We make robotics teaching kits and sell them through dealers to schools and hobbyists. We want a small tracked tank robot, supplied with its controller and motor drive, as the first vehicle that a class programs.

1. It drives straight and turns on the spot on its two tracks.
2. Rated speed is 150 mm/s, running free with 7.2 V on the motors. Tell us what remains through the kit's own electronics.
3. It carries 0.5 kg on top, also while turning and up a 15 degree ramp.
4. It withstands 100 N from a hand leaning on the middle of its load platform, and 30 N along the platform when it runs into a wall.
5. Supply is 7.2 V from rechargeable AA cells, 14.5 x 50.5 mm at most. They last an hour's lesson and come out without disturbing the electronics.
6. Overall size is at most 230 x 150 x 140 mm, and mass at most 850 g with cells. It clears 7 mm under the belly.
7. The controller follows the Arduino pattern: 68.6 x 53.3 mm, sockets at 2.54 mm pitch, add-on boards stacked on top, programming over USB.
8. The platform takes a standard servo: body 40 x 20 mm, lug holes on 48.5 x 10 mm, hanging at most 28 mm below its lugs.
9. A track that is held fast must not burn out a motor or a board.
10. Use is indoors on dry floors, at 10 to 35 °C.
11. We need 5,000 a year. This is a cheap product, and cost decides most arguments.

We have assembly benches, a small machine shop and a print room. Our regular suppliers cover sheet metal, castings, plastics, rubber, turned parts, gears, circuit boards and catalogue hardware.

---

**What the tracks must pull**

At the brief's limits the robot weighs 0.85 + 0.5 = 1.35 kg, or 13.2 N. Turning on the spot is the hardest regular duty, because the tracks scrub sideways. With 113 mm between the wheels of a track, 105 mm between track centres and a friction of 1, the scrub moment is 13.2 x 0.113 / 4 = 0.37 N m. That asks 3.6 N of each track, and about 0.7 N more for rolling. One wheel turn moves 20 track pitches of 7.3 mm, 146 mm in all, so the effective radius is 23.2 mm and each drive wheel needs 0.10 N m. The ramp needs about 0.06. A track slips at 6.6 N x 23.2 mm = 0.15 N m, so much more torque is of no use.

A longer wheelbase would carry more on top but scrub harder in proportion. I keep length and gauge nearly equal.

**One motor a side, three gear stages**

Each track gets its own brushed 280 can motor: 4,800 rpm at 7.2 V, 0.21 A free, 2.4 A stalled. The speed target asks for about 62 wheel turns a minute, a ratio near 78. Two stages would need about 9:1 each. With a 12-tooth pinion in module 0.5 the last gear would then be 53 mm across, on an axle only 17 mm above the belly's underside, so it would break through the belly. Three stages of 12:55, 12:52 and 12:48 give 79.4.

The motor makes 0.0131 N m per ampere. With 73 % gear efficiency, 0.4 A gives 0.0131 x (0.4 - 0.21) x 79.4 x 0.73 = 0.14 N m at the wheel. The drive's 1 A limit gives 0.6. For a suddenly blocked wheel I add half again for the rotor's swing: 0.9 N m.

That load chooses the gear materials. At the last mesh it is 0.9 / 0.012 = 75 N on 4 mm of face, some 125 MPa at the pinion's tooth root, which is too much for plastic. A brass pinion therefore drives a sintered steel gear. One stage back the force falls to 19 N and the stress to about 37 MPa, so an acetal pinion drives a nylon gear. The fine first stage has a brass pinion on the motor.

**Fitting two motors into a narrow body**

The motor plates stand 46 mm apart. Two 30.5 mm motors end to end need 61 mm, so they lie side by side, noses outward in opposite directions, with 1 mm between the cans. Both drive wheels are at the same end. Six cells in a holder balance them from the other end.

Each motor sits on a 3 mm ABS plate, screwed to three posts of the tub wall. The plate also holds the inner ends of the two gear pins. One pin has a round socket. The other has a slot 0.4 mm longer than wide, which takes up scatter in the pins' spacing. Sleeves on the plate find two posts before pins and teeth meet.

**A tub split down the middle**

Axle bosses, pin sockets and motor posts all point sideways. A one-piece tub that opens upward would need side actions for them. A folded sheet box would need every boss added. I split the tub on its centre plane and mould each half in ABS, with the mould opening along the axles. At 5,000 a year the two tools are justified. A lap lines up the halves and two tapping screws close them from the right. Snap-in covers close the side boxes between the wheels.

**Tracks without a tensioner**

A spring tensioner adds a sliding axle and several pieces to each side. Instead, the rubber band is moulded 7.5 mm short, a stretch of 2.1 %. At 61 mm² and about 8 MPa modulus that gives 10 N in each run. The slack run goes loose only above 2 x 10 N x 23.2 mm = 0.46 N m, three times the rated torque.

Lugs inside the band run in 20 pockets round the middle of each wheel, between flanges. In one piece such a wheel would need slides all round its rim. I mould a wheel and a back and cement them together. All four wheels are alike.

**Axles that locate themselves**

The 4 mm steel axles run in two flanged sintered bushes each. A collar inside and the wheel's hub outside leave 0.4 mm of end play, with no clips. At the 3.5 mm wheel seat, 0.9 N m gives 107 MPa of shear, well inside the 200 MPa or so that drawn free-cutting steel bears.

**A platform that is a circuit board**

The platform is a 200 x 126 x 2.4 mm bare FR4 board, drilled and routed by the firm that makes the other two boards. A moulded deck would need a third large tool. It stands on four 32 mm brass standoffs, 158 x 67 mm apart. A hand in the middle gives 100 x 158 / 4 = 3,950 N mm on a section of 99 x 2.4 mm: 42 MPa, or up to 125 at the edges of holes, against the 340 MPa or more at which FR4 breaks. It also bends about 3 mm. There is 25 mm above the highest gear, so the gears stay clear. A 1.6 mm board would bear the hand too, at 93 MPa, but it would bend about 10 mm and press a servo hung in the deck onto the motors. The thicker board is dearer and weighs 33 g more.

Running into a wall puts 7.5 N on each standoff. Taken as a plain cantilever, that is 7.5 x 32 = 240 N mm, or 200 MPa in the 2.3 mm neck of the stud. The deck's stiffness lowers it.

The servo hangs over the motors. With its lugs on the deck and 28 mm below them, it clears the cans by 3.7 mm. Under the hand a 1.6 mm deck would sink about 6 mm there; this one sinks 6 x (1.6 / 2.4)³ = 1.8 mm.

**Current, boards and leads**

The controller carries the battery socket, a resettable fuse and the on-off switch. The motor shield plugs in above it. It has stacking sockets with long pins, because plain pin headers would leave a further board nowhere to plug in. That board lies 8.5 + 2.5 = 11 mm above the shield, whose screw terminals are 10 mm high. A cheap dual bridge rated at 1 A a channel drives the motors. The shield chops each motor's current at 1 A, and a resettable fuse in each channel is there to end a lasting stall. The price is about 2.3 V lost in bridge and shunt. A MOSFET bridge would lose less, but this one is cheap, and a class can probe its through-hole pins.

Four motor leads drop through a 15.4 mm deck hole. A comb in each tub half grips that side's pair.

**Cells out through the belly**

Loading from above would mean taking off deck and boards. The holder instead drops out through a hatch on two M3 screws, on 60 mm of slack lead.

**Order of building**

Inserts, bushes and gear pins go into each half first, then axles from inside and wheels from outside. The gears slide onto their pins, and the motor on its plate closes the train. The leads go into the combs before the halves are joined. Covers, tracks, battery, hatch, standoffs, deck and boards follow. To reach the gears later, the boards, the deck, the battery and the right cover come off, two screws come out and the halves part. The tracks can stay on.

**Check against the brief**

1. Straight and spot turns: met on torque, 0.14 N m rated against 0.10. Straightness to be tested, with motors matched in pairs: 10 % between their speeds can curve the path to a radius of 105 / 0.1 = 1,050 mm.
2. Speed: 4,800 / 60 / 79.4 x 146 mm = 147 mm/s, 2 % under the rating: missed, and the free speed of such motors scatters by about 10 %. The ratio has to come below 77.9, by as much as gears and tracks take off that speed, which is to be tested. Through the kit's own driver it is about 95 mm/s. This is the main trade-off of the cheap bridge.
3. 0.5 kg, turning and on the ramp: met on torque; grip to be tested.
4. 100 N and 30 N: met by calculation in deck and axles (34 N on each wheel, 8 mm out: 45 MPa), also with a servo fitted (see 8). Not shown in the standoffs: tightening and the bent deck's tilt add to the 200 MPa in the neck, and have to be worked out. The tub and its inserts are to be tested. The 3 mm bend is a weak spot for the controller, which stands on the deck: the strain in its solder joints is still to be calculated.
5. Supply: 7.2 V met. Cells of 14.5 x 50.5 mm: met, in 14.8 mm cradles 54 mm long. The hour is to be tested; at 0.95 A, cells of 2 Ah should last about two. Cells come out with the electronics in place: met.
6. Size: met, 200 x 133 x 124 mm with the tracks fitted. Mass: met, about 760 g. Belly: met, at least 8 mm.
7. Controller pattern: met. USB: to be tested, as the controller's USB socket and circuit are not modelled. Stacking: met for one board, which is the motor shield. Missed for a second: it plugs into the shield's sockets, but has only 11 - 10 = 1 mm over the screw terminals. Solder tails stand out as much as 1.9 mm under the shield itself, and a board with such tails over the terminals would not go home. Terminals less than 9 mm high have to be found, and the motor leads fitted to them.
8. Servo: met, with an opening of 41.5 x 22.4 mm, lug holes on 48.5 x 10 mm, and 3.7 mm to spare while no hand leans on the deck, and 3.7 - 1.8 = 1.9 mm under 100 N.
9. Held track: to be tested, above all the time the fuse takes on a warm board. At 1 A some 2 W in the bridge would heat a bare DIP-16 by over 100 K, so its copper or heat sink must be sized first. Limiter and fuses aren't in the model yet.
10. Indoor use: to be tested at 10 and 35 °C. The tub is open on top and the gears are only greased, so grit and fluff can get in: they need a shield, not yet drawn.
11. 5,000 a year: the processes suit it. Cost: not costed; suppliers must quote before release.

Two more weak spots remain. At the 1 A limit the slack run of a track hangs loose, and only the lugs and flanges keep it in place; the limit should come down to 0.8 A. The fine gear mesh has little contact to spare, so some sets will run rougher unless its centre distance gets closer tolerances, yet to be set.

I have yet to work the lower ratio under 2 and the lower terminals under 7 into the model that follows, and I won't release it without them.

design.py (build123d, millimetres) builds the pieces and their assembly, and ends with product, the parts list, where each made piece names the folder of its shop programs. Its other words: bodies: what moves as one, the first standing still; joins: how the copies of a body hold; joints: a tree, each at 0 in the pose drawn; couples: gears, screws, belts and cables; rolls: how it runs on the floor; cables: drawn only; order: each copy with the way it comes from, and how far; show: about six seconds of the product at work; along: threaded on before the wire is fixed; in_place: wound, tied or threaded where it sits; carries: the load of its use; yearly: how many are made in a year; spec: the ratings, loads, sizes and flows of such a product; drives: what moves each axis; tools: tool points with their payload. Part 1 of 2:

FILE: design.py
"""Tracked robot kit: two-track chassis, perforated deck, controller and motor shield."""
from math import acos, atan2, cos, degrees, hypot, pi, radians, sin, sqrt, tan

from build123d import *


# Side pieces are drawn as seen from outside: X along the robot, Y up, Z out from the centre plane.
RIGHT, LEFT = 1, -1
DRAFT = 0.6  # on all moulded walls
SLOPE = tan(radians(DRAFT))
SHUT_SLOPE = tan(radians(3.5))  # of the edges along which a mould's cavity shuts on its core

# Running gear
WHEELBASE = 113
TRACK_OUT, TRACK_W, TRACK_R = 52.5, 17, 21.5
BAND, TREAD_H, TREAD_ROOT, TREAD_TOP, TREADS = 2.4, 1.3, 3.6, 1.7, 51
TRACK_GRIP = 1.2  # the band is moulded this much inside the wheels' lands: 7.5 mm (2.1 %) of stretch, 10 N, so no run is slack below 0.45 N m
AXLE_X, AXLE_H = WHEELBASE / 2, TRACK_R + BAND + TREAD_H
WHEEL_R, WHEEL_W, RIM_W = 23.5, 23, 2.7
RIM_LEAD, RIM_LEAD_ANGLE = 1.2, 50  # the bevel inside each flange leads the track in
LUG_H, LUG_ROOT, LUG_TIP, LUG_W, LUG_END_ANGLE = 2.5, 3.2, 1.8, 5.6, 28
SPROCKET_TEETH, SPROCKET_W, LUG_PLAY = 20, 6, 0.3
SPOKES, SPOKE_W, WINDOW_R, HUB_R, VENT_D = 5, 2.8, 19, 4.5, 1.5
SPOKE_ANGLES = {1: 27, -1: 54}  # of the wheels at +X and -X
HUB_IN, BACK_WALL, RING_R = 47.3, 2, 17.4  # the windows narrow to RING_R under the lugs' pockets
AXLE_D, SEAT_D, AXLE_IN, AXLE_OUT, AXLE_CHAMFER = 3.96, 3.5, 31.3, 56, 0.4  # both ends are knurled
SHOULDER_D, SHOULDER_T, NECK_D, NECK_W = 5.8, 1.1, 3.7, 0.7  # the axle's collar, and the grinding relief beside it
BUSH_BORE, BUSH_D, BUSH_L, FLANGE_D, FLANGE_T = 4, 6, 5, 8, 1
PRESS, BUSH_PRESS, PIN_PRESS, PLAY = 0.04, 0.03, 0.03, 0.2  # PRESS lies under a knurl; a bush strains its boss by 0.5 % (10 MPa)
ROOT_R, LEAD_IN = 0.7, 0.3  # in the mouldings' inside corners; at the mouths of bores

# Tub
TUB_L, TUB_OUT, SIDE_WALL, SKIRT_WALL = 171, 39.5, 2, 2.4
TUB_IN = TUB_OUT - SIDE_WALL
CORNER_R, SMALL_ROOT_R = SIDE_WALL / 2, 0.5  # inside corners: of wall and wall; of thin stays and shelves
SEAT_H, KNEE_H, EDGE_R = 55, 19, 0.5
BELLY_H = 8
POST_X, POST_Y = 79, 33.5
RIM_H = SEAT_H + POST_Y * SLOPE
END_X = TUB_L / 2 + TUB_OUT * SLOPE
LEDGE_X, GUSSET_X, GUSSET_Y = 81, 70.5, 23.5
CORNER_HOLE_X, CORNER_HOLE_H, CORNER_HOLE_D = 80.5, 46, 3
LEDGE_HOLE_X, LEDGE_HOLE_Y, LEDGE_HOLE_D, LEDGE_HOLE_DEPTH = 83.3, 4.4, 1.8, 1.2
RIB_T = 1.6
RIBS = [(-51, 25), (-32.5, 23.4), (2.5, 28), (28, 25)]  # place along the tub, inner edge
NOSE_IN, NOSE_LOW, NOSE_HIGH = 22.4, 48, 52.5
LAP_T, LAP_L = 1.1, 1.5
BOSS_D, BOSS_OUT, STAY_R, STAY_T, STAY_H = 10, 46, 15, 1.3, 5
COMB_X, COMB_IN, COMB_H, COMB_TOP, COMB_SLOT, MOTOR_WIRE = 23, 10, 14, 19.5, 1.7, 1.8  # each half grips its own motor's leads
TIES = [(-5, 27), (14, 27)]
TIE_D, WELL_D, WELL_FLOOR, PILOT_BOSS_D, PILOT_L, TIE_PILOT = 9.8, 7, 2, 6.2, 8, 2.4
INSERT_D, INSERT_L, INSERT_BOSS, INSERT_BOSS_L = 4, 6, 8, 7  # holes for M3 heat-set inserts, whose knurl is 4.6 across
M3_HOLE, NUT_H = 3.2, 2.4

# Side box and its cover
BOX_OUT, BOX_TOP, BOX_LOW, BOX_ARCH, BOX_GAP, BOX_CORNER, BOX_WALL = 64, 42.5, 9.8, 1.8, 0.8, 2, 1.5
COVER_LAND, COVER_T, COVER_R, PANEL_L, PANEL_W, PANEL_H = 1.2, 2.7, 0.5, 62, 27, 27.5
HOOK_X, HOOK_T, HOOK_W, BARB_H, BARB_L, LIP_T, LIP_L = 23.5, 2.4, 6, 1.3, 4.5, 1.2, 2
HOOK_L = BOX_OUT - TUB_IN
PRY_W, PRY_DEEP = 8, 1.2  # a notch for a blade under the cover

# Gear train, 55/12 x 52/12 x 48/12 = 79.4; places are measured from the drive axle
FINE, COARSE, SHIFT, BACKLASH, TIP_CHAMFER = 0.4, 0.5, 0.3, 0.04, 0.5
MESH_GAP = {FINE: 0, COARSE: 0.05}  # the fine mesh keeps a contact ratio of 1.25 with all its play taken up
PINION_TEETH, FIRST_TEETH = 12, 55
SECOND_TEETH, OUTPUT_TEETH = 52, 48
FIRST_AT = (0, 25)
MOTOR_ANGLE = -20
FIRST_OUT, FIRST_W = 34.6, 3
SECOND_IN, SECOND_W, SECOND_OUT, SHANK_D, SHANK_BORE = 27, 3.5, 35.5, 4.6, 2.1
OUTPUT_OUT, PINION_L, PINION_BORE = 35.3, 5, 1.98  # the pinion is pressed on the plain 2 mm shaft until the ram meets the shaft's end
GEAR_SEAT_D, PUNCH_LAND = AXLE_D - PRESS / 2, 0.15
WEB, END_PLAY = 1.8, 0.2
COUNT_HOLE_R, COUNT_HOLE_D = 8, 3  # four counts a wheel turn
PIN_D, PIN_L, PIN_OUT, PIN_BOSS_D, GEAR_BORE = 2, 14, 38.3, 4.6, 2.1
PLATE_IN, PLATE_T, PLATE_EDGE, PLATE_FIT = 23, 3, 4, 0.03  # PLATE_FIT: on the pins and the motor's nose
PIN_SLOT = 0.4  # the first gear's pin lies in a slot this much longer than wide, which takes up the scatter of the pins' distance
GUIDE_D, GUIDE_BORE, GUIDE_L = 7.7, 5.3, 5  # the plate's sleeves find the posts before pins and teeth meet
GUIDE_POSTS, PLATE_POST_D, PLATE_PILOT = [(-19.5, -3), (19, 5)], 5.2, 1.8
TOP_POST, TOP_POST_HOLE = (-17.5, 26.3), 2.6  # holds the plate's top on the gear pins against the overhung motor
PLATE_POSTS = [*GUIDE_POSTS, TOP_POST]
CAN_D, CAN_L, CAP_L, NOSE_D, NOSE_L, SHAFT_D, SHAFT_L = 24.2, 26, 4.5, 6.15, 1.8, 2, 12  # 280 can motor
MOTOR_HOLES, TAG_X, TAG_L, TAIL_L = 17, 8, 4.5, 2
MOTOR_BACK = -CAN_L - CAP_L
TAG_AT = MOTOR_BACK - 3.5
CHOKE_D, CHOKE_L, CHOKE_LEAD, LEAD_D = 5, 11, 3, 0.6

# Battery holder for six AA cells (IEC R6, 14.5 x 50.5 at most)
HOLDER_X, HOLDER_H, HOLDER_L, HOLDER_W, HOLDER_T, HOLDER_END = -42, 27.5, 57, 46, 30, 1.5
CELL_D, CELL_L, CELL_PITCH, CELL_LAYER, CRADLE_H, STUD_H = 14.3, 50.3, 15, 7.6, 10.3, 0.5
CELL_TIP = HOLDER_L / 2 - HOLDER_END - STUD_H
HOLDER_TAGS, HOLDER_TAG_L = [(CELL_PITCH, CELL_LAYER), (0, CELL_LAYER)], 1.3  # plus, minus
HOLDER_ROUND, STOP_IN, STOP_LIP, STOP_LIP_IN = 5, 18, 3.5, 14

# Hatch in the belly, through which the holder comes out; measured from the holder's centre
HATCH_BACK, HATCH_FRONT, HATCH_W, EAR_W, HATCH_SCREW_Y = -30.8, 33.5, 46.8, 14, 32.3
HATCH_H, HATCH_T, HATCH_RIB, CUP_D, CUP_BORE, CUP_FLOOR = 8.3, 2, 1.2, 9.4, 6.4, 1.6
HATCH_TOP = HOLDER_H - HOLDER_T / 2

# Deck; its holes are measured from its own centre
STANDOFF_L, STANDOFF_AF, COLLAR_D, COLLAR_L, STUD_L, SOCKET_DEPTH = 32, 5, 4, 2, 6, 8
RELIEF_D, RELIEF_W = 2.3, 1.1
DECK_L, DECK_W, DECK_T, DECK_X, DECK_CORNER = 200, 126, 2.4, 4.5, 10  # DECK_T: a hand on a 1.6 mm deck would press the servo onto the motors
DECK_H = SEAT_H + STANDOFF_L
WAIST_FROM, WAIST_TO, WAIST_DEPTH = -42.5, 34.5, 3
SERVO_X, SERVO_L, SERVO_W, SERVO_R = 40.2, 41.5, 22.4, 0.5  # takes a standard 40 x 20 servo
DECK_PAIRS = {  # diameter: holes that stand on both sides
    3.4: [(95.6, 8.3), (95.6, 18.5), (91.8, 26), (91.8, 44), (87.4, 46), (87.4, 60), (76.7, 60), (37.5, 30), (37.5, 44), (4.6, 30), (4.6, 44),
          (7.8, 16.5), (7.8, 53.5), (-16.7, 16.5), (-16.7, 53.5), (-84.4, 43.5), (-91.2, 39.5), (-96, 32.5), (-96, 47)],
    4.3: [(64.5, 5), (16, 5)],
    10: [(-59, 54), (-82, 54)],
    10.4: [(60.4, 30), (27.7, 30), (-5, 30)],
}
DECK_SINGLES = {3.4: [(-37, -36.5), (-27, -39.5), (-37, 39), (-28.5, 30.5)], 15.4: [(82.7, 0)]}
LEAD_HOLE_X, LEAD_HOLE_Y, LEAD_HOLE_D = -59.3, 20.6, 15.4
SWITCH_HOLE, CHARGE_HOLE = (-93.3, 11, 6.4), (-93.3, -12, 8.4)

# Boards, in the Arduino pattern: X runs from the USB end, Y toward the digital pins
PITCH = 2.54
BOARD_L, BOARD_W, PCB_T, BOARD_STEP = 68.58, 53.34, 1.6, 2.54
BOARD_HOLES = [(66.04, 7.62), (66.04, 35.56), (15.24, 50.8), (13.97, 2.54)]
SPACER_L, SPACER_AF, SPACER_THREAD = 10, 5.5, 6
SOCKET_H, SOCKET_DEEP, STACK_GAP, PIN_W, PIN_HOLE, PIN_TAIL = 8.5, 6.5, 2.5, 0.64, 1, 3  # the shield's long pins end on the floor of the sockets below, which keeps the gap
STRIPS = {"low": (63.5, 50.8, -1, 8), "high": (41.66, 50.8, -1, 8), "power": (33.02, 2.54, 1, 6), "analog": (50.8, 2.54, 1, 6)}  # first pin, way, pins
SHIELD_FROM, SHIELD_LOW, SHIELD_CORNER = 12, -2, 1.5
TERMINAL_AT, TERMINAL_PITCH, TERMINAL_DEEP, TERMINAL_H, ENTRY_H, TERMINAL_HOLE = (62, 14.8), 5, 7.6, 10, 2.8, 1.3
BRIDGE_AT, BRIDGE_PINS, BRIDGE_ROWS, BRIDGE_HOLE = (44.9, 28), 8, 7.62, 0.8  # DIP-16: first pin, pins in a row
CAGE_L, CAGE_W, SCREW_SEAT, SCREW_SHANK = 4.4, 3.8, 6.8, 3.1  # inside the terminal
INLET_AT, INLET_PITCH, INLET_HOLE, INLET_H = (22.5, 11), 2.5, 1, 3  # JST XH battery socket
CONTROLLER_H = DECK_H + DECK_T + SPACER_L
SHIELD_H = CONTROLLER_H + PCB_T + SOCKET_H + STACK_GAP

# Supply: six rechargeable cells; the shield holds each motor's current to PEAK_AMPS
VOLTS, PEAK_AMPS = 7.2, 1


def polar(r, angle):
    return r * cos(radians(angle)), r * sin(radians(angle))


def bearing(a, b):
    return degrees(atan2(b[1] - a[1], b[0] - a[0]))


def centres(module, teeth):
    return module * (PINION_TEETH + teeth) / 2 + MESH_GAP[module]


MOTOR_AT = tuple(a + b for a, b in zip(FIRST_AT, polar(centres(FINE, FIRST_TEETH), MOTOR_ANGLE)))
LAST_MESH, MID_MESH = centres(COARSE, OUTPUT_TEETH), centres(COARSE, SECOND_TEETH)
SECOND_AT = polar(LAST_MESH, 90 + degrees(acos((LAST_MESH**2 + FIRST_AT[1] ** 2 - MID_MESH**2) / (2 * LAST_MESH * FIRST_AT[1]))))
FIRST_IN = SECOND_IN - 2 * END_PLAY
PLATE_OUT = PLATE_IN + PLATE_T
MOTOR_SCREWS = [(MOTOR_AT[0], MOTOR_AT[1] + k * MOTOR_HOLES / 2) for k in (-1, 1)]
JOURNAL_IN = OUTPUT_OUT + SHOULDER_T


def at(z):
    return Plane.XY.offset(z)


def discs(places, d, z=0):
    with BuildSketch(at(z)) as sketch:
        with Locations(*places):
            Circle(d / 2)
    return sketch.sketch


def bar(x0, x1, y0, y1, z=0):
    with BuildSketch(at(z)) as sketch:
        with Locations(((x0 + x1) / 2, (y0 + y1) / 2)):
            Rectangle(abs(x1 - x0), abs(y1 - y0))
    return sketch.sketch


def lead_in(places, d, z, way, size=LEAD_IN):
    """The chamfers at the mouths of bores that run from height z along way, 1 or -1."""
    with BuildPart() as cones:
        extrude(discs(places, d + 2 * size, z), way * (size + 0.1), taper=45)
    return cones.part


def floor_edges(part, z):
    """The edges that the last feature has left at height z."""
    return part.edges(Select.LAST).filter_by(lambda e: all(abs((e @ t).Z - z) < 1e-4 for t in (0, 0.5, 1)))


def tub_outline(inset=0, z=0):
    foot = END_X - (KNEE_H - BELLY_H)
    with BuildSketch(at(z)) as sketch:
        Polygon((-foot, BELLY_H), (foot, BELLY_H), (END_X, KNEE_H), (END_X, RIM_H), (-END_X, RIM_H), (-END_X, KNEE_H), align=None)
        if inset:
            offset(amount=-inset, kind=Kind.INTERSECTION)
    return sketch.sketch


def tub_room():
    with BuildPart() as room:
        extrude(tub_outline(SKIRT_WALL), TUB_IN, taper=DRAFT)
        fillet(room.edges().filter_by(lambda e: e.center().Z > 1), CORNER_R)
    return room.part


def mouth_outline():
    edge = [(LEDGE_X + (GUSSET_Y + 2) * SLOPE, -2), (LEDGE_X, GUSSET_Y), (GUSSET_X, TUB_IN)]
    with BuildSketch(Plane.XZ.offset(-RIM_H - 1)) as sketch:
        Polygon(*edge, *[(-x, z) for x, z in reversed(edge)], align=None)
    return sketch.sketch


def box_outline(inset=0, z=0):
    """The side box: straight on top, arched below, hollowed at both ends to clear the wheels."""
    r = WHEEL_R + BOX_GAP + inset
    top, low = BOX_TOP - inset, BOX_LOW + inset
    x_top, x_low = (AXLE_X - sqrt(r**2 - (h - AXLE_H) ** 2) for h in (top, low))
    with BuildSketch(at(z)) as sketch:
        with BuildLine():
            ThreePointArc((-x_low, low), (0, low + BOX_ARCH), (x_low, low))
            ThreePointArc((x_low, low), (AXLE_X - r, AXLE_H), (x_top, top))
            Line((x_top, top), (-x_top, top))
            ThreePointArc((-x_top, top), (r - AXLE_X, AXLE_H), (-x_low, low))
        make_face()
        fillet(sketch.vertices(), max(BOX_CORNER - inset, 0.7))
    return sketch.sketch


def gear_places(side, places):
    return [(side * AXLE_X + u, AXLE_H + v) for u, v in places]


def tie_places(side):
    return [(side * x, h) for x, h in TIES]


def wells(side):
    """The room for the two screws that tie the halves, cored from the side box."""
    floor = WELL_FLOOR + (PILOT_L if side == LEFT else 0)
    with BuildPart() as room:
        extrude(discs(tie_places(side), WELL_D, TUB_OUT), floor - TUB_OUT, taper=DRAFT)
    return room.part


def insert_hole(mouth):
    """The stepped hole for an insert; mouth: a plane on its boss, with Z pointing in. The pin that forms it begins outside the tub."""
    r, tip, outside_tub, through = INSERT_D / 2, M3_HOLE / 2, BELLY_H - HATCH_TOP - 1, INSERT_BOSS_L + 0.5
    with BuildPart() as pin:
        with BuildSketch(Plane.XZ):
            Polygon((0, outside_tub), (r + LEAD_IN, outside_tub), (r + LEAD_IN, 0.1), (r, LEAD_IN + 0.1), (r, INSERT_L), (tip, INSERT_L), (tip, through), (0, through), align=None)
        revolve(axis=Axis.Z)
    return mouth * pin.part


def rim_holes(side):
    """Upright holes, formed by one slide: two for the standoffs' inserts, and a small blind one in the ledge."""
    with BuildPart() as pins:
        for end in (-1, 1):
            add(insert_hole(Plane((end * POST_X, SEAT_H, POST_Y), z_dir=(0, -1, 0))))
        if side == RIGHT:
            with BuildSketch(Plane.XZ.offset(-RIM_H - 1)):
                with Locations((LEDGE_HOLE_X, LEDGE_HOLE_Y)):
                    Circle(LEDGE_HOLE_D / 2)
            extrude(amount=LEDGE_HOLE_DEPTH + 1)
    return pins.part


def belly_hole(side):
    """For the insert of a hatch screw; a slide forms it from below."""
    return insert_hole(Plane((side * HOLDER_X, HATCH_TOP, HATCH_SCREW_Y), z_dir=(0, 1, 0)))


def belly_pocket(side):
    """Cores out that insert's boss, from behind the idler."""
    with BuildPart() as room:
        x, h = side * HOLDER_X, HATCH_TOP + INSERT_BOSS_L / 2
        extrude(bar(x - 2.2, x + 2.2, h - 1.7, h + 1.7, TUB_OUT), HATCH_SCREW_Y + INSERT_BOSS / 2 - TUB_OUT, taper=DRAFT)
    return room.part


def hatch_edge(gap=0):
    """One side of the hatch with its ear, along and across the robot, from its back to its front."""
    w, ear = HATCH_W / 2 - gap, EAR_W / 2 - gap
    lean, ear_lean = w * SHUT_SLOPE, (TUB_IN - w) * SHUT_SLOPE
    return [(HATCH_BACK + gap + lean, w), (-ear, w), (ear_lean - ear, TUB_IN - gap), (ear - ear_lean, TUB_IN - gap), (ear, w), (HATCH_FRONT - gap - lean, w)]


def hatch_opening(side):
    past = LAP_L + 0.5
    edge = [(HATCH_BACK - past * SHUT_SLOPE, -past), *hatch_edge(), (HATCH_FRONT + past * SHUT_SLOPE, -past)]
    with BuildSketch(Plane.XZ.offset(-HATCH_TOP + 0.5)) as sketch:
        Polygon(*[(side * (HOLDER_X + x), z) for x, z in edge[::-side]], align=None)
    return sketch.sketch


def tub_half(side):
    axles = [(-AXLE_X, AXLE_H), (AXLE_X, AXLE_H)]
    box_depth = BOX_OUT - TUB_OUT
    foot, rib_top = BELLY_H + 1, SEAT_H - 0.3
    with BuildPart() as half:
        # shell, with the lap that lines up the two halves
        extrude(tub_outline(), TUB_OUT, taper=DRAFT)
        fillet(half.faces().sort_by(Axis.Z)[-1].edges(), EDGE_R)
        if side == RIGHT:
            extrude(tub_outline(SKIRT_WALL - LAP_T), -LAP_L)
            extrude(tub_outline(SKIRT_WALL), -LAP_L, mode=Mode.SUBTRACT)
        else:
            extrude(tub_outline(SKIRT_WALL - LAP_T - PLAY), LAP_L + PLAY, mode=Mode.SUBTRACT)
        add(tub_room(), mode=Mode.SUBTRACT)
        # bosses for the standoffs' inserts
        for end in (-1, 1):
            extrude(bar(end * (POST_X - INSERT_BOSS / 2), end * (END_X - 1.5), SEAT_H - INSERT_BOSS_L, SEAT_H - 1, TUB_IN), POST_Y - INSERT_BOSS / 2 - TUB_IN, taper=DRAFT)
            fillet(floor_edges(half, TUB_IN).filter_by(Axis.X).filter_by_position(Axis.Y, KNEE_H, SEAT_H - INSERT_BOSS_L + 0.1), ROOT_R)
        # mouth, which leaves a ledge at each end and a gusset in each corner
        extrude(mouth_outline(), INSERT_BOSS_L + 2, mode=Mode.SUBTRACT)
        # ribs, rounded into the wall and the floor; the first ends in a nose
        for x, inner in RIBS:
            extrude(bar(side * x - RIB_T / 2, side * x + RIB_T / 2, foot, rib_top, TUB_IN), inner - TUB_IN, taper=DRAFT)
            fillet(floor_edges(half, TUB_IN).filter_by(Axis.Y), ROOT_R)
        nose_x, nose_root = RIBS[0]
        with BuildSketch(Plane.YZ.offset(side * nose_x)):
            Polygon((NOSE_LOW - nose_root + NOSE_IN, nose_root), (NOSE_LOW, NOSE_IN), (NOSE_LOW + 1, NOSE_IN), (NOSE_HIGH, nose_root), align=None)
        extrude(amount=0.6, both=True)
        # the hatch's opening, and the boss for its screw on a shelf between two ribs
        extrude(hatch_opening(side), HATCH_TOP, mode=Mode.SUBTRACT)
        shelf = HATCH_TOP - (TUB_IN - HATCH_SCREW_Y - INSERT_D / 2) * SLOPE
        with BuildSketch(at(TUB_IN)) as seat:
            add(bar(side * RIBS[0][0], side * RIBS[1][0], shelf, shelf + RIB_T))
            add(bar(side * HOLDER_X - INSERT_BOSS / 2, side * HOLDER_X + INSERT_BOSS / 2, shelf, HATCH_TOP + INSERT_BOSS_L))
            fillet(seat.vertices().filter_by(lambda v: abs(v.X - side * HOLDER_X) < INSERT_BOSS and v.Y > shelf + 1), ROOT_R)
        extrude(amount=HATCH_SCREW_Y - INSERT_BOSS / 2 - TUB_IN, taper=DRAFT)
        fillet(floor_edges(half, TUB_IN).filter_by_position(Axis.Y, HATCH_TOP + INSERT_BOSS_L - 0.1, HATCH_TOP + INSERT_BOSS_L + 0.1), SMALL_ROOT_R)
        add(belly_pocket(side), mode=Mode.SUBTRACT)
        # a full-height stop at each end of the battery holder, with a lip against which the hatch holds it
        lip = HATCH_TOP + HOLDER_T - (TUB_IN - HOLDER_W / 2 + HOLDER_ROUND) * SLOPE
        for end in (-1, 1):
            face = HOLDER_X + end * (HOLDER_L / 2 + PLAY)
            extrude(bar(side * face, side * (face + end * (RIB_T + 0.2)), HATCH_H + HATCH_T - 0.1, lip + SIDE_WALL, TUB_IN), STOP_IN - TUB_IN, taper=DRAFT)
            fillet(floor_edges(half, TUB_IN).filter_by(Axis.Y), ROOT_R)
            extrude(bar(side * (face - end * STOP_LIP), side * (face + end * (RIB_T + 0.2)), lip, lip + SIDE_WALL, TUB_IN), STOP_LIP_IN - TUB_IN, taper=DRAFT)
        # comb that grips this side's two motor leads, filled before the halves are closed
        extrude(bar(side * COMB_X - 1, side * COMB_X + 1, foot, COMB_TOP, TUB_IN), COMB_IN - TUB_IN, taper=DRAFT)
        fillet(floor_edges(half, TUB_IN).filter_by(Axis.Y), ROOT_R)
        with BuildSketch(Plane.YZ.offset(side * COMB_X)):
            slot = [(COMB_SLOT, COMB_IN), (COMB_SLOT / 2, COMB_IN + COMB_SLOT / 2), (COMB_SLOT / 2, COMB_IN + 2.7 * MOTOR_WIRE)]
            Polygon(*[(COMB_H + h, z) for h, z in slot], *[(COMB_H - h, z) for h, z in reversed(slot)], align=None)
        extrude(amount=2, both=True, mode=Mode.SUBTRACT)
        # side box, with two windows for the cover's hooks and a notch below to pry it off
        extrude(box_outline(-box_depth * SLOPE, TUB_OUT), box_depth, taper=DRAFT)
        fillet(floor_edges(half, TUB_OUT), CORNER_R)
        loft([box_outline(BOX_WALL + box_depth * SLOPE, TUB_OUT), box_outline(BOX_WALL, BOX_OUT)], ruled=True, mode=Mode.SUBTRACT)
        fillet(floor_edges(half, TUB_OUT), ROOT_R - 0.1)
        for end in (-1, 1):
            with BuildSketch(at(TUB_IN)):
                add(bar(end * (HOOK_X - HOOK_T - BARB_H), end * HOOK_X, PANEL_H - HOOK_W / 2, PANEL_H + HOOK_W / 2))
            extrude(amount=SIDE_WALL, mode=Mode.SUBTRACT)
        extrude(bar(-PRY_W / 2, PRY_W / 2, BOX_LOW, AXLE_H, BOX_OUT), -PRY_DEEP, mode=Mode.SUBTRACT)
        # tubes for the tie screws
        extrude(discs(tie_places(side), TIE_D, TUB_IN), (PILOT_L if side == LEFT else 0) - TUB_IN, taper=DRAFT)
        fillet(floor_edges(half, TUB_IN).filter_by(GeomType.CIRCLE), ROOT_R)
        if side == LEFT:
            extrude(discs(tie_places(side), PILOT_BOSS_D, PILOT_L), -PILOT_L, taper=DRAFT)
            fillet(floor_edges(half, PILOT_L), ROOT_R)
            add(lead_in(tie_places(side), TIE_PILOT, 0, 1), mode=Mode.SUBTRACT)
        add(wells(side), mode=Mode.SUBTRACT)
        extrude(discs(tie_places(side), M3_HOLE if side == RIGHT else TIE_PILOT), PILOT_L + WELL_FLOOR, taper=DRAFT, mode=Mode.SUBTRACT)
        # axle bosses, with stays that lie inside the wheel backs
        with BuildSketch(at(TUB_OUT)):
            with Locations(*axles):
                Rectangle(2 * STAY_R, STAY_T)
                Rectangle(STAY_T, 2 * STAY_R)
        extrude(amount=STAY_H, taper=DRAFT)
        extrude(discs(axles, BOSS_D, TUB_OUT), BOSS_OUT - TUB_OUT, taper=DRAFT)
        on_wall = half.edges().filter_by_position(Axis.Z, TUB_OUT - 0.01, TUB_OUT + 0.01)
        fillet(on_wall.filter_by(lambda e: hypot(abs(e.center().X) - AXLE_X, e.center().Y - AXLE_H) < STAY_R + 0.1), SMALL_ROOT_R)
        extrude(discs(axles, BUSH_D - BUSH_PRESS, TUB_IN), BOSS_OUT - TUB_IN, mode=Mode.SUBTRACT)
        for mouth, way in ((TUB_IN, 1), (BOSS_OUT, -1)):
            add(lead_in(axles, BUSH_D - BUSH_PRESS, mouth, way), mode=Mode.SUBTRACT)
        # sockets for the gear pins and posts for the motor plate; the left top post runs into the insert's boss
        for place, face in ((FIRST_AT, FIRST_OUT), (SECOND_AT, SECOND_OUT)):
            extrude(discs(gear_places(side, [place]), PIN_BOSS_D, TUB_IN), face + END_PLAY - TUB_IN, taper=DRAFT)
            fillet(floor_edges(half, TUB_IN), ROOT_R)
            add(lead_in(gear_places(side, [place]), PIN_D - PIN_PRESS, face + END_PLAY, 1), mode=Mode.SUBTRACT)
        extrude(discs(gear_places(side, [FIRST_AT, SECOND_AT]), PIN_D - PIN_PRESS, PIN_OUT), -PIN_L, mode=Mode.SUBTRACT)
        extrude(discs(gear_places(side, PLATE_POSTS), PLATE_POST_D, TUB_IN), PLATE_OUT - TUB_IN, taper=DRAFT)
        fillet(floor_edges(half, TUB_IN).filter_by(lambda e: e.is_closed), ROOT_R)
        extrude(discs(gear_places(side, PLATE_POSTS), PLATE_PILOT, PLATE_OUT), TUB_IN - PLATE_OUT - 1.3, taper=DRAFT, mode=Mode.SUBTRACT)
        add(lead_in(gear_places(side, PLATE_POSTS), PLATE_PILOT, PLATE_OUT, 1), mode=Mode.SUBTRACT)
        # holes in the upper corners, the rim and the belly
        extrude(discs([(-CORNER_HOLE_X, CORNER_HOLE_H), (CORNER_HOLE_X, CORNER_HOLE_H)], CORNER_HOLE_D, TUB_IN), SIDE_WALL, mode=Mode.SUBTRACT)
        add(rim_holes(side), mode=Mode.SUBTRACT)
        add(belly_hole(side), mode=Mode.SUBTRACT)
    return half.part


def make_right_tub_half():
    return tub_half(RIGHT)


def make_left_tub_half():
    return tub_half(LEFT)


def head_rooms():
    """The recesses for the heads of the hatch's screws."""
    with BuildPart() as room:
        extrude(discs([(0, -HATCH_SCREW_Y), (0, HATCH_SCREW_Y)], CUP_BORE), HATCH_TOP - HATCH_H - CUP_FLOOR, taper=DRAFT)
    return room.part


def make_battery_hatch():
    screws, rib_h = [(0, -HATCH_SCREW_Y), (0, HATCH_SCREW_Y)], HATCH_TOP - HATCH_H - HATCH_T
    with BuildPart() as hatch:
        with BuildSketch() as outline:
            edge = hatch_edge(PLAY)
            Polygon(*[(x, -y) for x, y in edge], *reversed(edge), align=None)
        extrude(amount=HATCH_T, taper=DRAFT)
        # cups, and ribs: from cup to cup, between the cells, and under the holder's end walls
        extrude(discs(screws, CUP_D, HATCH_T), rib_h, taper=DRAFT)
        for grid, size in (((CUP_BORE / 2, 0, 4, 1), (HATCH_RIB, 2 * HATCH_SCREW_Y)), ((0, CELL_PITCH, 1, 2), (HOLDER_L - HOLDER_END, HATCH_RIB)),
                           ((HOLDER_L - HOLDER_END, 0, 2, 1), (HATCH_RIB, HOLDER_W - 2 * HOLDER_ROUND - 1))):
            with BuildSketch(at(HATCH_T)):
                with GridLocations(*grid):
                    Rectangle(*size)
            extrude(amount=rib_h, taper=DRAFT)
        add(head_rooms(), mode=Mode.SUBTRACT)
        extrude(discs(screws, M3_HOLE + PLAY), HATCH_T + rib_h, mode=Mode.SUBTRACT)
    return hatch.part


def hook_rooms():
    """The room between each barb and the cover; a slide forms it from above, through a gap in the lip. The barb's back slopes at 45 degrees, so the cover pulls off."""
    with BuildPart() as room:
        with BuildSketch(Plane.XZ.offset(-BOX_TOP - 2)):
            for end in (-1, 1):
                corners = [(HOOK_X, 0), (HOOK_X, -HOOK_L), (HOOK_X + BARB_H, -HOOK_L - BARB_H), (HOOK_X + 2 * BARB_H, -HOOK_L - BARB_H), (HOOK_X + 2 * BARB_H, 0)]
                Polygon(*[(end * x, z) for x, z in corners[::end]], align=None)
        extrude(amount=BOX_TOP + 3 - PANEL_H + HOOK_W / 2)
    return room.part


def make_side_cover():
    with BuildPart() as cover:
        extrude(box_outline(), COVER_LAND, taper=DRAFT)
        with BuildSketch(at(COVER_T), mode=Mode.PRIVATE) as panel:
            with Locations((0, PANEL_H)):
                RectangleRounded(PANEL_L, PANEL_W, 0.6)
        loft([cover.faces().sort_by(Axis.Z)[-1], panel.sketch.face()], ruled=True)
        fillet(cover.edges().filter_by_position(Axis.Z, COVER_LAND - 0.01, COVER_LAND + 0.01), COVER_R)
        # lip, and two hooks that catch behind the tub's wall
        extrude(box_outline(BOX_WALL + 0.2), -LIP_L)
        extrude(box_outline(BOX_WALL + 0.2 + LIP_T), -LIP_L, mode=Mode.SUBTRACT)
        fillet(floor_edges(cover, 0), ROOT_R - 0.1)
        for end in (-1, 1):
            extrude(bar(end * (HOOK_X - HOOK_T), end * (HOOK_X + BARB_H), PANEL_H - HOOK_W / 2, PANEL_H + HOOK_W / 2), -HOOK_L - BARB_L, taper=DRAFT)
            with BuildSketch(Plane.XZ.offset(-PANEL_H)):
                tip, crest = -HOOK_L - BARB_L, end * (HOOK_X + BARB_H)
                Polygon((end * (HOOK_X - 0.5), tip), (crest, tip), (crest, -HOOK_L - BARB_H / 2), align=None)
            extrude(amount=HOOK_W, both=True, mode=Mode.SUBTRACT)
        add(hook_rooms(), mode=Mode.SUBTRACT)
    return cover.part


def windows():
    """The five openings between the spokes, through the whole wheel."""
    face, land = WHEEL_W / 2, SPROCKET_W / 2
    with BuildPart() as room:
        with BuildSketch(at(face)) as sketch:
            Circle(WINDOW_R)
            Circle(HUB_R + 0.2, mode=Mode.SUBTRACT)
            with PolarLocations(WHEEL_R / 2, SPOKES):
                Rectangle(WHEEL_R, SPOKE_W, mode=Mode.SUBTRACT)
            fillet(sketch.vertices().filter_by(lambda v: hypot(v.X, v.Y) > WINDOW_R / 2), 2.2)
            fillet(sketch.vertices().filter_by(lambda v: hypot(v.X, v.Y) < WINDOW_R / 2), 1.2)
        extrude(amount=-face - land, taper=2 * DRAFT)
        with BuildSketch(Plane.XZ):
            Polygon((RING_R - 2 * SPROCKET_W * SLOPE, -land), (WHEEL_R, -land), (WHEEL_R, face - 1), (WINDOW_R + 0.2, face - 1), (RING_R, land), align=None)
        revolve(axis=Axis.Z, mode=Mode.SUBTRACT)
    return room.part


def make_wheel():
    face, land, hub_end, floor = WHEEL_W / 2, SPROCKET_W / 2, HUB_IN - TRACK_OUT, AXLE_OUT - TRACK_OUT
    crest = face - RIM_W + RIM_LEAD
    with BuildPart() as wheel:
        extrude(discs([(0, 0)], 2 * WHEEL_R, crest), face - crest, taper=DRAFT)
        fillet(wheel.edges().sort_by(Axis.Z)[-1], 0.6)
        extrude(discs([(0, 0)], 2 * WHEEL_R, crest), -RIM_LEAD, taper=RIM_LEAD_ANGLE)
        extrude(discs([(0, 0)], 2 * TRACK_R, face - RIM_W), land + RIM_W - face, taper=DRAFT)
        # toothed ring for the track's lugs
        with BuildSketch(at(land)):
            Circle(TRACK_R - 0.2)
            depth, mouth, bottom = LUG_H + 0.2, LUG_ROOT / 2 + LUG_PLAY, LUG_TIP / 2 + LUG_PLAY
            with PolarLocations(TRACK_R, SPROCKET_TEETH):
                Polygon((0, -mouth), (0, mouth), (-depth, bottom), (-depth, -bottom), align=None, mode=Mode.SUBTRACT)
        extrude(amount=-SPROCKET_W, taper=DRAFT)
        add(windows(), mode=Mode.SUBTRACT)
        fillet(wheel.faces().sort_by(Axis.Z)[-1].inner_wires().edges(), 0.4)
        # hub: the floor of its bore has the shape of the axle's end, and stops the press
        extrude(discs([(0, 0)], 2 * HUB_R, -land), hub_end + land, taper=DRAFT)
        with BuildSketch(Plane.XZ):
            r, seat = (SEAT_D - PRESS) / 2, AXLE_CHAMFER - PRESS / 2
            Polygon((0, hub_end), (r + LEAD_IN, hub_end), (r, hub_end + LEAD_IN), (r, floor - seat), (r - seat, floor), (0, floor), align=None)
        revolve(axis=Axis.Z, mode=Mode.SUBTRACT)
        extrude(discs([(0, 0)], VENT_D, face), floor - face, taper=DRAFT, mode=Mode.SUBTRACT)
    return wheel.part


def make_wheel_back():
    """The inner land and rim of a wheel; its web closes the windows."""
    width = (WHEEL_W - SPROCKET_W) / 2
    crest = RIM_W - RIM_LEAD - width
    with BuildPart() as back:
        extrude(discs([(0, 0)], 2 * WHEEL_R, crest), -width - crest, taper=DRAFT)
        fillet(back.edges().sort_by(Axis.Z)[0], 0.6)
        extrude(discs([(0, 0)], 2 * WHEEL_R, crest), RIM_LEAD, taper=RIM_LEAD_ANGLE)
        extrude(discs([(0, 0)], 2 * TRACK_R, RIM_W - width), width - RIM_W, taper=DRAFT)
        extrude(discs([(0, 0)], 2 * (TRACK_R - BACK_WALL), -width), width - BACK_WALL, taper=DRAFT, mode=Mode.SUBTRACT)
        fillet(floor_edges(back, -BACK_WALL), ROOT_R)
        extrude(discs([(0, 0)], 2 * HUB_R + PLAY), -BACK_WALL, mode=Mode.SUBTRACT)
        add(lead_in([(0, 0)], 2 * HUB_R + PLAY, 0, -1), mode=Mode.SUBTRACT)
    return back.part


def track_places():
    """Where the ribs stand on the path round the wheels' lands, each with X pointing outward.
    They are evenly spaced along the middle of the band as moulded, 7.15 apart, which stretches to the wheels' pitch of 7.3."""
    middle = TRACK_R + (BAND - TRACK_GRIP) / 2
    bend = pi * middle
    places = []
    for k in range(TREADS):
        turn, run = divmod(2 * (WHEELBASE + bend) * k / TREADS - bend / 2, WHEELBASE + bend)
        if run <= WHEELBASE:
            place = Location((run - AXLE_X, TRACK_R), 90)
        else:
            angle = 90 - degrees((run - WHEELBASE) / middle)
            place = Pos(AXLE_X, 0) * Location(polar(TRACK_R, angle), angle)
        places.append(Rot(0, 0, 180 * turn) * place)
    return places


def make_track():
    with BuildPart() as lug:
        with BuildSketch(at(-LUG_W / 2)):
            Polygon((0.3, -LUG_ROOT / 2), (0.3, LUG_ROOT / 2), (-LUG_H, LUG_TIP / 2), (-LUG_H, -LUG_TIP / 2), align=None)
        extrude(amount=LUG_W)
        with BuildSketch(Plane.XZ):
            tip = LUG_W / 2 - LUG_H * tan(radians(LUG_END_ANGLE))
            Polygon((0.3, -LUG_W / 2), (0.3, LUG_W / 2), (-LUG_H, tip), (-LUG_H, -tip), align=None)
        extrude(amount=LUG_ROOT, both=True, mode=Mode.INTERSECT)
    with BuildSketch() as tread:
        Polygon((BAND - 0.2, -TREAD_ROOT / 2), (BAND + TREAD_H, -TREAD_TOP / 2), (BAND + TREAD_H, TREAD_TOP / 2), (BAND - 0.2, TREAD_ROOT / 2), align=None)
        fillet(tread.vertices().group_by(Axis.X)[-1], 0.7)
    with BuildPart() as track:
        with BuildSketch():
            SlotCenterToCenter(WHEELBASE, 2 * (TRACK_R + BAND))
            with Locations(*track_places()):
                add(tread.sketch)
            SlotCenterToCenter(WHEELBASE, 2 * (TRACK_R - TRACK_GRIP), mode=Mode.SUBTRACT)
        extrude(amount=TRACK_W / 2, both=True)
        sides = track.faces().filter_by(Axis.Z)
        chamfer([edge for side in sides for edge in side.inner_wires().edges()], TRACK_GRIP)  # eases it in between the flanges
        with Locations(*[place * Pos(-TRACK_GRIP, 0) for place in track_places()]):
            add(lug.part)
    return track.part


def make_axle():
    """The output gear is pressed against one face of the collar; the other runs on the inner bush."""
    with BuildPart() as axle:
        extrude(discs([(0, 0)], AXLE_D), HUB_IN - AXLE_IN)
        extrude(discs([(0, 0)], SEAT_D), AXLE_OUT - AXLE_IN)
        ends = axle.edges().filter_by(GeomType.CIRCLE).group_by(Axis.Z)
        chamfer(ends[0] + ends[-1], AXLE_CHAMFER)
        extrude(discs([(0, 0)], SHOULDER_D, OUTPUT_OUT - AXLE_IN), SHOULDER_T)
        with BuildSketch(at(JOURNAL_IN - AXLE_IN)):
            Circle(AXLE_D)
            Circle(NECK_D / 2, mode=Mode.SUBTRACT)
        extrude(amount=NECK_W, mode=Mode.SUBTRACT)
    return axle.part


def root_radius(module, teeth, shift):
    return module * (teeth / 2 - 1.25 + shift)


def tip_radius(module, teeth, shift):
    return module * (teeth / 2 + 1 + shift)


def gear_outline(module, teeth, shift):
    """Involute teeth of 20 degrees, the first on +X."""
    pressure = radians(20)
    base, root, tip = module * teeth / 2 * cos(pressure), root_radius(module, teeth, shift), tip_radius(module, teeth, shift)
    thick = module * (pi / 2 + 2 * shift * tan(pressure)) - BACKLASH

    def half(r):
        roll = acos(min(base / r, 1))
        return degrees(thick / (module * teeth) + tan(pressure) - pressure - tan(roll) + roll)

    flank = [max(base, root), (max(base, root) + tip) / 2, tip]
    step = 360 / teeth
    with BuildLine() as tooth:
        for way in (-1, 1):
            ThreePointArc(*[polar(r, way * half(r)) for r in flank])
            if base > root:
                Line(polar(root, way * half(base)), polar(base, way * half(base)))
        ThreePointArc(*[polar(tip, way * half(tip)) for way in (-1, 0, 1)])
        ThreePointArc(polar(root, half(root)), polar(root, step / 2), polar(root, step - half(root)))
    return Face(Wire([Rot(0, 0, k * step) * edge for k in range(teeth) for edge in tooth.edges()]))


def recess(module, teeth, z):
    """The ring between a gear's hub and its rim."""
    with BuildSketch(at(z)) as sketch:
        Circle(root_radius(module, teeth, -SHIFT) - 1.5)
        Circle(tip_radius(COARSE, PINION_TEETH, SHIFT) + 0.6, mode=Mode.SUBTRACT)
    return sketch.sketch


def tooth_lead(module, teeth, shift, z):
    """The ring that chamfers the ends of the teeth at height z, where they slide into mesh."""
    tip = tip_radius(module, teeth, shift)
    with BuildPart() as ring:
        with BuildSketch(Plane.XZ):
            Polygon((tip - TIP_CHAMFER, z), (tip + TIP_CHAMFER, z - 2 * TIP_CHAMFER), (tip + TIP_CHAMFER, z), align=None)
        revolve(axis=Axis.Z)
    return ring.part


def make_first_gear():
    with BuildPart() as gear:
        extrude(gear_outline(FINE, FIRST_TEETH, -SHIFT), FIRST_W, dir=(0, 0, 1))
        extrude(gear_outline(COARSE, PINION_TEETH, SHIFT), FIRST_OUT - FIRST_IN, dir=(0, 0, 1))
        extrude(recess(FINE, FIRST_TEETH, FIRST_W), WEB - FIRST_W, mode=Mode.SUBTRACT)
        fillet(floor_edges(gear, WEB), ROOT_R)
        extrude(discs([(0, 0)], GEAR_BORE), FIRST_OUT - FIRST_IN, mode=Mode.SUBTRACT)
        add(lead_in([(0, 0)], GEAR_BORE, 0, 1), mode=Mode.SUBTRACT)
    return gear.part


def make_second_gear():
    with BuildPart() as gear:
        extrude(gear_outline(COARSE, SECOND_TEETH, -SHIFT), SECOND_W, dir=(0, 0, 1))
        add(tooth_lead(COARSE, SECOND_TEETH, -SHIFT, SECOND_W), mode=Mode.SUBTRACT)
        extrude(recess(COARSE, SECOND_TEETH, SECOND_W), WEB - SECOND_W, mode=Mode.SUBTRACT)
        fillet(floor_edges(gear, WEB), ROOT_R)
        extrude(discs([(0, 0)], SHANK_D - PRESS), SECOND_W, mode=Mode.SUBTRACT)
        add(lead_in([(0, 0)], SHANK_D - PRESS, SECOND_W, -1), mode=Mode.SUBTRACT)
        extrude(discs([(COUNT_HOLE_R, 0)], COUNT_HOLE_D), WEB, mode=Mode.SUBTRACT)
    return gear.part


def make_second_pinion():
    """Its knurled shank carries the second gear, which stops on the teeth."""
    length = SECOND_OUT - SECOND_IN
    with BuildPart() as pinion:
        extrude(discs([(0, 0)], SHANK_D), SECOND_W)
        chamfer(pinion.edges().sort_by(Axis.Z)[0], LEAD_IN)
        extrude(at(SECOND_W) * gear_outline(COARSE, PINION_TEETH, SHIFT), length - SECOND_W, dir=(0, 0, 1))
        add(tooth_lead(COARSE, PINION_TEETH, SHIFT, length), mode=Mode.SUBTRACT)
        extrude(discs([(0, 0)], SHANK_BORE), length, mode=Mode.SUBTRACT)
        add(lead_in([(0, 0)], SHANK_BORE, length, -1), mode=Mode.SUBTRACT)
    return pinion.part


def make_output_gear():
    width = OUTPUT_OUT - AXLE_IN
    with BuildPart() as gear:
        extrude(gear_outline(COARSE, OUTPUT_TEETH, -SHIFT), width, dir=(0, 0, 1))
        extrude(discs([(0, 0)], GEAR_SEAT_D), width, mode=Mode.SUBTRACT)
        # the lead-in ends in a flat, so that the punch has no feather edge
        extrude(discs([(0, 0)], GEAR_SEAT_D + 2 * (PUNCH_LAND + LEAD_IN), width), -LEAD_IN, taper=45, mode=Mode.SUBTRACT)
    return gear.part


def make_motor_pinion():
    with BuildPart() as pinion:
        extrude(gear_outline(FINE, PINION_TEETH, SHIFT), PINION_L, dir=(0, 0, 1))
        add(tooth_lead(FINE, PINION_TEETH, SHIFT, PINION_L), mode=Mode.SUBTRACT)
        extrude(discs([(0, 0)], PINION_BORE), PINION_L, mode=Mode.SUBTRACT)
        add(lead_in([(0, 0)], PINION_BORE, 0, 1), mode=Mode.SUBTRACT)
    return pinion.part


def pin_slot(width, z):
    with BuildSketch(at(z)) as sketch:
        with Locations(FIRST_AT):
            SlotCenterToCenter(PIN_SLOT, width, rotation=bearing(SECOND_AT, FIRST_AT))
    return sketch.sketch


def make_motor_plate():
    pins = [(FIRST_AT, FIRST_IN), (SECOND_AT, SECOND_IN)]
    left, right = GUIDE_POSTS
    with BuildPart() as plate:
        with BuildSketch() as outline:
            top = MOTOR_SCREWS[1][1] + PLATE_EDGE - 1
            Polygon((left[0] - PLATE_EDGE, left[1] - PLATE_EDGE), (left[0] + PLATE_EDGE + 2, left[1] - PLATE_EDGE), (-3, right[1] - PLATE_EDGE),
                    (right[0] + PLATE_EDGE, right[1] - PLATE_EDGE), (right[0] + PLATE_EDGE, MOTOR_AT[1]), (MOTOR_AT[0] + 3, top),
                    (TOP_POST[0] - 1, top), (left[0] - PLATE_EDGE, MOTOR_AT[1] + PLATE_EDGE), align=None)
            fillet(outline.vertices(), 3)
        extrude(amount=PLATE_T, taper=DRAFT)
        extrude(discs(GUIDE_POSTS, GUIDE_D, PLATE_T), GUIDE_L, taper=DRAFT)
        extrude(discs(GUIDE_POSTS, GUIDE_BORE, PLATE_T + GUIDE_L), -GUIDE_L, taper=DRAFT, mode=Mode.SUBTRACT)
        add(lead_in(GUIDE_POSTS, GUIDE_BORE, PLATE_T + GUIDE_L, -1, 0.5), mode=Mode.SUBTRACT)
        # sockets for the gear pins: round for the second gear's, which bears most; a slot toward it for the first's, nearly square to the motor's mesh
        for place, face in pins:
            extrude(discs([place], PIN_BOSS_D, PLATE_T), face - END_PLAY - PLATE_OUT, taper=DRAFT)
        socket, socket_floor, mouth = PIN_D + PLATE_FIT, PIN_OUT - PIN_L - PLATE_IN - 0.1, 0.5
        extrude(discs([SECOND_AT], socket, socket_floor), PIN_L, mode=Mode.SUBTRACT)
        add(lead_in([SECOND_AT], socket, SECOND_IN - END_PLAY - PLATE_IN, -1, mouth), mode=Mode.SUBTRACT)
        extrude(pin_slot(socket, socket_floor), PIN_L, mode=Mode.SUBTRACT)
        extrude(pin_slot(socket + 2 * mouth, FIRST_IN - END_PLAY - PLATE_IN), -mouth - 0.1, taper=45, mode=Mode.SUBTRACT)
        extrude(discs([MOTOR_AT], NOSE_D + PLATE_FIT), PLATE_T, mode=Mode.SUBTRACT)
        add(lead_in([MOTOR_AT], NOSE_D + PLATE_FIT, 0, 1), mode=Mode.SUBTRACT)
        extrude(discs(MOTOR_SCREWS + GUIDE_POSTS, 2.4), PLATE_T, mode=Mode.SUBTRACT)
        extrude(discs([TOP_POST], TOP_POST_HOLE), PLATE_T, mode=Mode.SUBTRACT)
    return plate.part


def make_standoff():
    with BuildPart() as standoff:
        with BuildSketch(at(COLLAR_L)):
            RegularPolygon(STANDOFF_AF / 2, 6, major_radius=False)
        extrude(amount=STANDOFF_L - COLLAR_L)
        with BuildSketch(Plane.XZ):  # M3 stud
            Polygon((0, -STUD_L), (1.1, -STUD_L), (1.5, 0.4 - STUD_L), (1.5, -RELIEF_W), (RELIEF_D / 2, -RELIEF_W), (RELIEF_D / 2, 0),
                    (COLLAR_D / 2, 0), (COLLAR_D / 2, COLLAR_L), (0, COLLAR_L), align=None)
        revolve(axis=Axis.Z)
        extrude(discs([(0, 0)], 3, STANDOFF_L), -SOCKET_DEPTH, mode=Mode.SUBTRACT)
        extrude(discs([(0, 0)], 2.5, STANDOFF_L), -SOCKET_DEPTH - 1.5, mode=Mode.SUBTRACT)
    return standoff.part


def on_boards(x, y):
    """A point of the boards, in the robot's plan; their first hole lies over the right rear standoff."""
    return -POST_X + y - BOARD_HOLES[0][1], -POST_Y - x + BOARD_HOLES[0][0]


def deck_outline():
    x, y, c, w = DECK_L / 2, DECK_W / 2, DECK_CORNER, WAIST_DEPTH
    side = [(x, y - c), (x - c, y), (WAIST_TO + w, y), (WAIST_TO, y - w), (WAIST_FROM, y - w), (WAIST_FROM - w, y), (c - x, y), (-x, y - c)]
    return side + [(u, -v) for u, v in reversed(side)]


def deck_holes():
    holes = [(x, side * y, d) for d, places in DECK_PAIRS.items() for x, y in places for side in (-1, 1)]
    holes += [(x, y, d) for d, places in DECK_SINGLES.items() for x, y in places]
    holes += [(LEAD_HOLE_X, side * LEAD_HOLE_Y, LEAD_HOLE_D) for side in (-1, 1)] + [SWITCH_HOLE, CHARGE_HOLE]
    screws = [(end * POST_X, side * POST_Y) for end in (-1, 1) for side in (-1, 1)] + [on_boards(*hole) for hole in BOARD_HOLES[1:]]
    return holes + [(x - DECK_X, y, M3_HOLE) for x, y in screws]


def make_deck():
    with BuildPart() as deck:
        with BuildSketch():
            Polygon(*deck_outline(), align=None)
            with Locations((SERVO_X, 0)):
                RectangleRounded(SERVO_L, SERVO_W, SERVO_R, mode=Mode.SUBTRACT)
            for x, y, d in deck_holes():
                with Locations((x, y)):
                    Circle(d / 2, mode=Mode.SUBTRACT)
        extrude(amount=DECK_T)
    return deck.part


def board_outline(x0=0, y0=0):
    x, s = BOARD_L - BOARD_STEP, BOARD_STEP
    return [(x0, y0), (x, y0), (x, s), (BOARD_L, 2 * s), (BOARD_L, 15 * s), (x, 16 * s), (x, BOARD_W - 1.5), (x - 1.5, BOARD_W), (x0, BOARD_W)]

def strip_pins(name):
    x, y, way, pins = STRIPS[name]
    return [(x + way * k * PITCH, y) for k in range(pins)]


def terminal_pins():
    return [(TERMINAL_AT[0], TERMINAL_AT[1] + k * TERMINAL_PITCH) for k in range(4)]


def bridge_pins():
    return [(BRIDGE_AT[0] - k * PITCH, BRIDGE_AT[1] - row * BRIDGE_ROWS) for row in (0, 1) for k in range(BRIDGE_PINS)]


HEADER_PINS = [place for name in STRIPS for place in strip_pins(name)]


def make_controller():
    with BuildPart() as board:
        with BuildSketch():
            Polygon(*board_outline(), align=None)
            add(discs(BOARD_HOLES, M3_HOLE), mode=Mode.SUBTRACT)
            add(discs(HEADER_PINS, PIN_HOLE), mode=Mode.SUBTRACT)
            add(discs([INLET_AT, (INLET_AT[0] + INLET_PITCH, INLET_AT[1])], INLET_HOLE), mode=Mode.SUBTRACT)
        extrude(amount=PCB_T)
    return board.part


def make_shield():
    with BuildPart() as board:
        with BuildSketch():
            fillet(Polygon(*board_outline(SHIELD_FROM, SHIELD_LOW), align=None).vertices(), SHIELD_CORNER)
            add(discs(BOARD_HOLES[:3], M3_HOLE), mode=Mode.SUBTRACT)
            add(discs(HEADER_PINS, PIN_HOLE), mode=Mode.SUBTRACT)
            add(discs(terminal_pins(), TERMINAL_HOLE), mode=Mode.SUBTRACT)
            add(discs(bridge_pins(), BRIDGE_HOLE), mode=Mode.SUBTRACT)
        extrude(amount=PCB_T)
    return board.part


# Bought parts


def pin_row(pins, width, z=0):
    with BuildSketch(at(z)) as sketch:
        with GridLocations(PITCH, 0, pins, 1):
            Rectangle(width, width)
    return sketch.sketch


def socket_strip(pins, stacking=False):
    """A stacking strip sits on the heads of the long header pins, which are drawn apart."""
    with BuildPart() as strip:
        Box(pins * PITCH + 0.4, PITCH, SOCKET_H, align=(Align.CENTER, Align.CENTER, Align.MIN))
        extrude(pin_row(pins, PIN_W - 0.04, SOCKET_H), -SOCKET_DEEP, mode=Mode.SUBTRACT)
        extrude(pin_row(pins, 1.5, SOCKET_H), -0.5, taper=40, mode=Mode.SUBTRACT)
        if stacking:
            extrude(pin_row(pins, PIN_W - 0.04), PIN_TAIL - PCB_T, mode=Mode.SUBTRACT)
        else:
            extrude(pin_row(pins, 0.5), -PIN_TAIL)
    return strip.part


def make_header_pin():
    with BuildPart() as pin:
        extrude(pin_row(1, PIN_W, PIN_TAIL), -PIN_TAIL - STACK_GAP - SOCKET_DEEP)
    return pin.part


def make_bridge():
    """DIP-16, about its middle, with the notch at the end of pin 1."""
    length, width, seat, top, leg = 19.3, 6.4, 0.7, 4.1, 0.25
    waist = (seat + top) / 2
    with BuildPart() as chip:
        extrude(bar(-length / 2, length / 2, -width / 2, width / 2, waist), top - waist, both=True, taper=7)
        extrude(discs([(length / 2, 0)], 2, top), -0.7, mode=Mode.SUBTRACT)
        with BuildSketch(at(waist)):
            with GridLocations(PITCH, 0, BRIDGE_PINS, 1):
                Rectangle(1.3, BRIDGE_ROWS + leg)
        extrude(amount=leg)
        for pin_w, reach in ((1.3, waist), (0.45, waist + PIN_TAIL)):
            with BuildSketch(at(waist)):
                with GridLocations(PITCH, BRIDGE_ROWS, BRIDGE_PINS, 2):
                    Rectangle(pin_w, leg)
            extrude(amount=-reach)
    return chip.part


def make_terminal():
    """A block of two ways; two stand side by side."""
    half, ways = TERMINAL_DEEP / 2, [(0, k * TERMINAL_PITCH) for k in range(2)]
    with BuildPart() as block:
        with BuildSketch(Plane.XZ.offset(TERMINAL_PITCH / 2)):
            Polygon((-half, 0), (half, 0), (half, 5.2), (half - 1.4, TERMINAL_H), (1 - half, TERMINAL_H), (-half, 7), align=None)
        extrude(amount=-2 * TERMINAL_PITCH)
        chamfer(block.edges().filter_by(Axis.Y, reverse=True).filter_by(lambda e: e.center().Z > 1), 0.2)
        with BuildSketch(Plane.YZ.offset(half)):
            with Locations(*[(y, ENTRY_H) for x, y in ways]):
                Rectangle(3.4, 3.8)
        extrude(amount=-half, mode=Mode.SUBTRACT)
        with BuildSketch():
            with Locations(*ways):
                Rectangle(CAGE_L - 0.04, CAGE_W - 0.04)
        extrude(amount=SCREW_SEAT, mode=Mode.SUBTRACT)
        extrude(discs(ways, 3.6, TERMINAL_H), SCREW_SEAT - TERMINAL_H, mode=Mode.SUBTRACT)
    return block.part


def make_terminal_cage():
    with BuildPart() as cage:
        Box(CAGE_L, CAGE_W, SCREW_SEAT, align=(Align.CENTER, Align.CENTER, Align.MIN))
        with BuildSketch(Plane.YZ):
            with Locations((0, ENTRY_H + 0.45)):
                Rectangle(2.7, 2.7)
        extrude(amount=CAGE_L, both=True, mode=Mode.SUBTRACT)
        extrude(discs([(0, 0)], 2.5, SCREW_SEAT), ENTRY_H - SCREW_SEAT, mode=Mode.SUBTRACT)
        extrude(discs([(0, 0)], 1), -PIN_TAIL - 0.5)
    return cage.part


def make_terminal_screw():
    with BuildPart() as screw:
        extrude(discs([(0, 0)], 3.4), 2)
        extrude(discs([(0, 0)], 2.5), -SCREW_SHANK)
        extrude(bar(-2, 2, -0.3, 0.3, 2), -0.8, mode=Mode.SUBTRACT)
    return screw.part


def make_battery_socket():  # JST S2B-XH-A
    with BuildPart() as socket:
        extrude(bar(-3.7, 3.7, -9.2, 2.3), 6.1)
        extrude(bar(-2.85, 2.85, -9.2, -3.9, INLET_H - 2.05), 4.1, mode=Mode.SUBTRACT)
        extrude(bar(-0.8, 0.8, -9.2, -3.9, INLET_H), 3.1, mode=Mode.SUBTRACT)
        extrude(discs([(-INLET_PITCH / 2, 0), (INLET_PITCH / 2, 0)], PIN_W), -PIN_TAIL)
    return socket.part


def make_battery_plug():  # JST XHP-2
    with BuildPart() as plug:
        extrude(bar(-2.87, 2.87, -11, -3.9, INLET_H - 2.05), 4.1)
        extrude(bar(-0.7, 0.7, -11, -5, INLET_H + 2), 0.8)
        extrude(bar(-3.65, 3.65, -11.6, -10.8, 0.3), 5.7)
        with BuildSketch(Plane.XZ.offset(11.6)):
            with Locations((-INLET_PITCH / 2, INLET_H), (INLET_PITCH / 2, INLET_H)):
                Rectangle(2, 2.4)
        extrude(amount=-3, mode=Mode.SUBTRACT)
    return plug.part


def make_spacer():
    with BuildPart() as spacer:
        with BuildSketch():
            RegularPolygon(SPACER_AF / 2, 6, major_radius=False)
        extrude(amount=SPACER_L)
        extrude(discs([(0, 0)], 3), -SPACER_THREAD)
        chamfer(spacer.edges().sort_by(Axis.Z)[0], LEAD_IN)
        extrude(discs([(0, 0)], 3, SPACER_L), -SPACER_THREAD, mode=Mode.SUBTRACT)
    return spacer.part


def pan_screw(d, length, head_d, head_h, tapping=False):
    tip, point = (0.1 * d, 0.8 * d) if tapping else (0.38 * d, 0.12 * d)
    with BuildPart() as screw:
        with BuildSketch(Plane.XZ):
            with BuildLine():
                Polyline((0.28 * head_d, head_h), (0, head_h), (0, -length), (tip, -length), (d / 2, point - length), (d / 2, 0), (head_d / 2, 0), (head_d / 2, 0.45 * head_h))
                RadiusArc((head_d / 2, 0.45 * head_h), (0.28 * head_d, head_h), -0.35 * head_d)
            make_face()
        revolve(axis=Axis.Z)
        with BuildSketch(at(head_h)):
            Rectangle(d, 0.25 * d)
            Rectangle(0.25 * d, d)
        extrude(amount=-0.6 * head_h, mode=Mode.SUBTRACT)
    return screw.part


def make_nut():
    with BuildPart() as nut:
        with BuildSketch():
            RegularPolygon(5.5 / 2, 6, major_radius=False, rotation=30)
            Circle(1.5, mode=Mode.SUBTRACT)
        extrude(amount=NUT_H)
    return nut.part


def make_insert():
    with BuildPart() as insert:
        extrude(discs([(0, 0)], INSERT_D), -INSERT_L)
        extrude(discs([(0, 0)], 3), -INSERT_L, mode=Mode.SUBTRACT)
    return insert.part
